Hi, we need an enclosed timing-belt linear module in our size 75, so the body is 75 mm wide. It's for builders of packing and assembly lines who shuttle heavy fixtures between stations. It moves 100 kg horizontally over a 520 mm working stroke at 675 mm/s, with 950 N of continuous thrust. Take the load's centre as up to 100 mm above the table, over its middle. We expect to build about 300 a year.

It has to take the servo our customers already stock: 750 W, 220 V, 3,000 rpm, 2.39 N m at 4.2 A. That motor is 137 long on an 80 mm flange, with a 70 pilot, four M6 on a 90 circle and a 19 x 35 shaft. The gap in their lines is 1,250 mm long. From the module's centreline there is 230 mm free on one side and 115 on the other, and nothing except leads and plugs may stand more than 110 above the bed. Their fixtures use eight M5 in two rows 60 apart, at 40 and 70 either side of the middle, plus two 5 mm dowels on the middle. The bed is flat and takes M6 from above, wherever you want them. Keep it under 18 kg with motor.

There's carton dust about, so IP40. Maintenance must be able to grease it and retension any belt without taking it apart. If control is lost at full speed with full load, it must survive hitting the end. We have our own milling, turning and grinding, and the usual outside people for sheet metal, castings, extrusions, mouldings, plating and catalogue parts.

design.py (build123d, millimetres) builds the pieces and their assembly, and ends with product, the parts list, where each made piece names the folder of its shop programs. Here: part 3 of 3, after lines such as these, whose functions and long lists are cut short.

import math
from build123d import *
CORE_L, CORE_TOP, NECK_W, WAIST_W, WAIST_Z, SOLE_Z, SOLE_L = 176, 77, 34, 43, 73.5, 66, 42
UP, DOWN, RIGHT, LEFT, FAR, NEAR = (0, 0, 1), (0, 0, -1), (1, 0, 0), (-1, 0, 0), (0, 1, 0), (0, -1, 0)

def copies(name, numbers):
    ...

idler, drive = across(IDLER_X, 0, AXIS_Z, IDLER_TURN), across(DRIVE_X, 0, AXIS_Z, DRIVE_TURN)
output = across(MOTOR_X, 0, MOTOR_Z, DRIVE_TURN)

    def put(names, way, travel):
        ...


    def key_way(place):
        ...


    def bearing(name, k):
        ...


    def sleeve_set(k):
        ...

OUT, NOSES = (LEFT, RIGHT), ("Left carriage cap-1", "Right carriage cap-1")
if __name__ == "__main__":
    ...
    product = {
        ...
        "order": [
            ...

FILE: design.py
            {"group": "idler", "steps": [
                {"put": ["Idler pulley-1"]}, put("Idler flange-1", NEAR, 15), *[put(bearing("Idler", k), FAR, 45) for k in (1, 2, 3)],
                put("Idler flange-2", FAR, 15), put("Idler spacer-1", NEAR, 15), put("Idler spacer-2", FAR, 15)]},
            put("@idler", UP, 70), put("Idler shaft-1", FAR, 80), put("Idler cap-1", NEAR, 10), put("Idler cap-2", FAR, 10),
            {"group": "drive shaft", "steps": [
                {"put": ["Drive shaft-1"]}, put("Pulley key-1", key_way(drive), 15), put("Main pulley-1", NEAR, 70), put("Pulley flange-1", NEAR, 30), put("Pulley flange-2", FAR, 60),
                put(bearing("Bearing", 1), NEAR, 30), put(bearing("Bearing", 2), FAR, 60), put("Transfer key-1", key_way(drive), 15)]},
            put("@drive shaft", FAR, 80), put("Bearing cap-1", NEAR, 30), put("Bearing carrier-1", FAR, 55),
            put([*copies("Idler cap screw", 2), *copies("Cap screw", 2), *copies("Plug screw", (1, 3))], NEAR, 20),
            put([*copies("Idler cap screw", (3, 4)), "Plug screw-2"], FAR, 20),
            # The belt's ends slide into the carriage's tunnel, 4.3 high over the plate's teeth, and drop into them; the holder follows through the opening
            {"put": ["Main belt-1"], "in_place": "threaded"},
            {"put": ["Belt holder-1"], "path": [[-CORE_L - 10, 0, 0], [0, 0, 45]]}, put(copies("Clamp screw", 5), UP, 45),
            put("Dust strip-1", UP, 40),
            put("Carriage cover-1", LEFT, 165),
            *[step for k, n in ((1, 1), (2, 4)) for step in (
                {"group": f"cap {k}", "steps": [{"put": [NOSES[k - 1]]}, put(f"Strip roller-{n}", DOWN, 20), put(f"Roller pin-{n}", FAR, 70), put(f"Wiper-{k}", DOWN, 10)]},
                {"put": [f"@cap {k}"], "path": [[3 * OUT[k - 1][0], 0, 0], [0, 0, 30]]}, put(copies("Carriage cap screw", (2 * k - 1, 2 * k)), OUT[k - 1], 35))],
            put(copies("Strip clamp", 2), UP, 15), put(copies("Strip screw", 4), UP, 20), put(copies("Block cover", 2), UP, 20),
            *[step for k in (1, 2) for step in (put(copies("Lug screw", (2 * k - 1, 2 * k)), OUT[k - 1], 100), put(f"End plate-{k}", OUT[k - 1], 15))],
            # The two tension screws draw the idler out until each run of the belt has 1200 N, and set its tracking; nothing is taken off to do it again
            put(copies("Tension screw", 2), LEFT, 60), put(copies("Plate screw", 2), RIGHT, 20),
            put("Transfer housing-1", FAR, 40), put(copies("Housing screw", 4), FAR, 70),
            {"group": "servo drive", "steps": [
                {"put": ["Gearbox flange-1", "Gearbox ring-1", "Gearbox adapter-1", "Gearbox input-1", "Gearbox output-1"]}, put("Transfer key-2", key_way(output), 15),
                put("Gearbox mount-1", FAR, 50), put("Pulley spigot-1", FAR, 50), put(copies("Gearbox screw", 4), FAR, 50)]},
            {"group": "transfer", "steps": [
                {"put": ["Transfer pulley-1"]}, put("Transfer belt-1", NEAR, 30), put("Transfer pulley-2", FAR, 30), put(bearing("Support", 1), NEAR, 25),
                put(copies("Transfer flange", 2), NEAR, 20), put(copies("Pulley sleeve", 2), FAR, 50), put(sleeve_set(1) + sleeve_set(2), FAR, 20)]},
            put("@servo drive", NEAR, 70), put(copies("Mount washer", 4), NEAR, 10), put(copies("Mount screw", 4), NEAR, 25),
            put("@transfer", FAR, 70), put(copies("Pulley washer", 2), FAR, 35), put(copies("Pulley screw", 2), FAR, 45),
            # With the mount's screws snug, the jack screw tensions the transfer belt to 400 N a run; a straight key then tightens them through the adapter
            put("Jack screw-1", RIGHT, 35),
            put(["Motor-1", "Motor stator-1", "Motor rotor-1", *copies("Motor bearing", 2), "Encoder-1", "Encoder board-1", "Encoder cap-1",
                 "Power plug-1", "Encoder plug-1"], NEAR, 45),
            put(copies("Motor screw", 4), NEAR, 150), put("Hub screw-1", RIGHT, 60), put("Hub plug-1", RIGHT, 10),
            put("Transfer cover-1", FAR, 15), put(copies("Cover screw", 6), FAR, 20), put("Earth washer-1", RIGHT, 5), put("Earth screw-1", RIGHT, 15),
            put([*copies("Sensor bracket", 3), "Junction box-1"], FAR, 5), put(copies("Slot screw", 5), FAR, 25),
            put(copies("Sensor", 3), FAR, 15), put(copies("Sensor screw", 3), FAR, 20),
            put("Sensor flag-1", FAR, 25), put(copies("Flag screw", 2), FAR, 25), put("Grease plug-1", FAR, 10),
            put(copies("Foot", (1, 2, 3)), NEAR, 15), put(copies("Foot", (4, 5, 6)), FAR, 15),
        ],
        "show": [{"move": {"x": -551}, "seconds": 2}, {"move": {"x": -551}, "seconds": 0.5}, {"move": {"x": -291}, "seconds": 1.4},
                 {"move": {"x": -291}, "seconds": 0.5}, {"move": {"x": -31}, "seconds": 1.4}],
        "stands": False,
        "mounted": ["Profile-1", *copies("Foot", 6)],  # the feet clamp the profile onto the machine's bed
        "spec": {"grams": 15000, "volts": 220, "watts": 750, "ip": 40, "mates": [["Carriage-1", "M5"]],
                 "loads": [{"joint": "x", "newtons": 950}, {"joint": "drive shaft", "newton_metres": 21}]},
    }
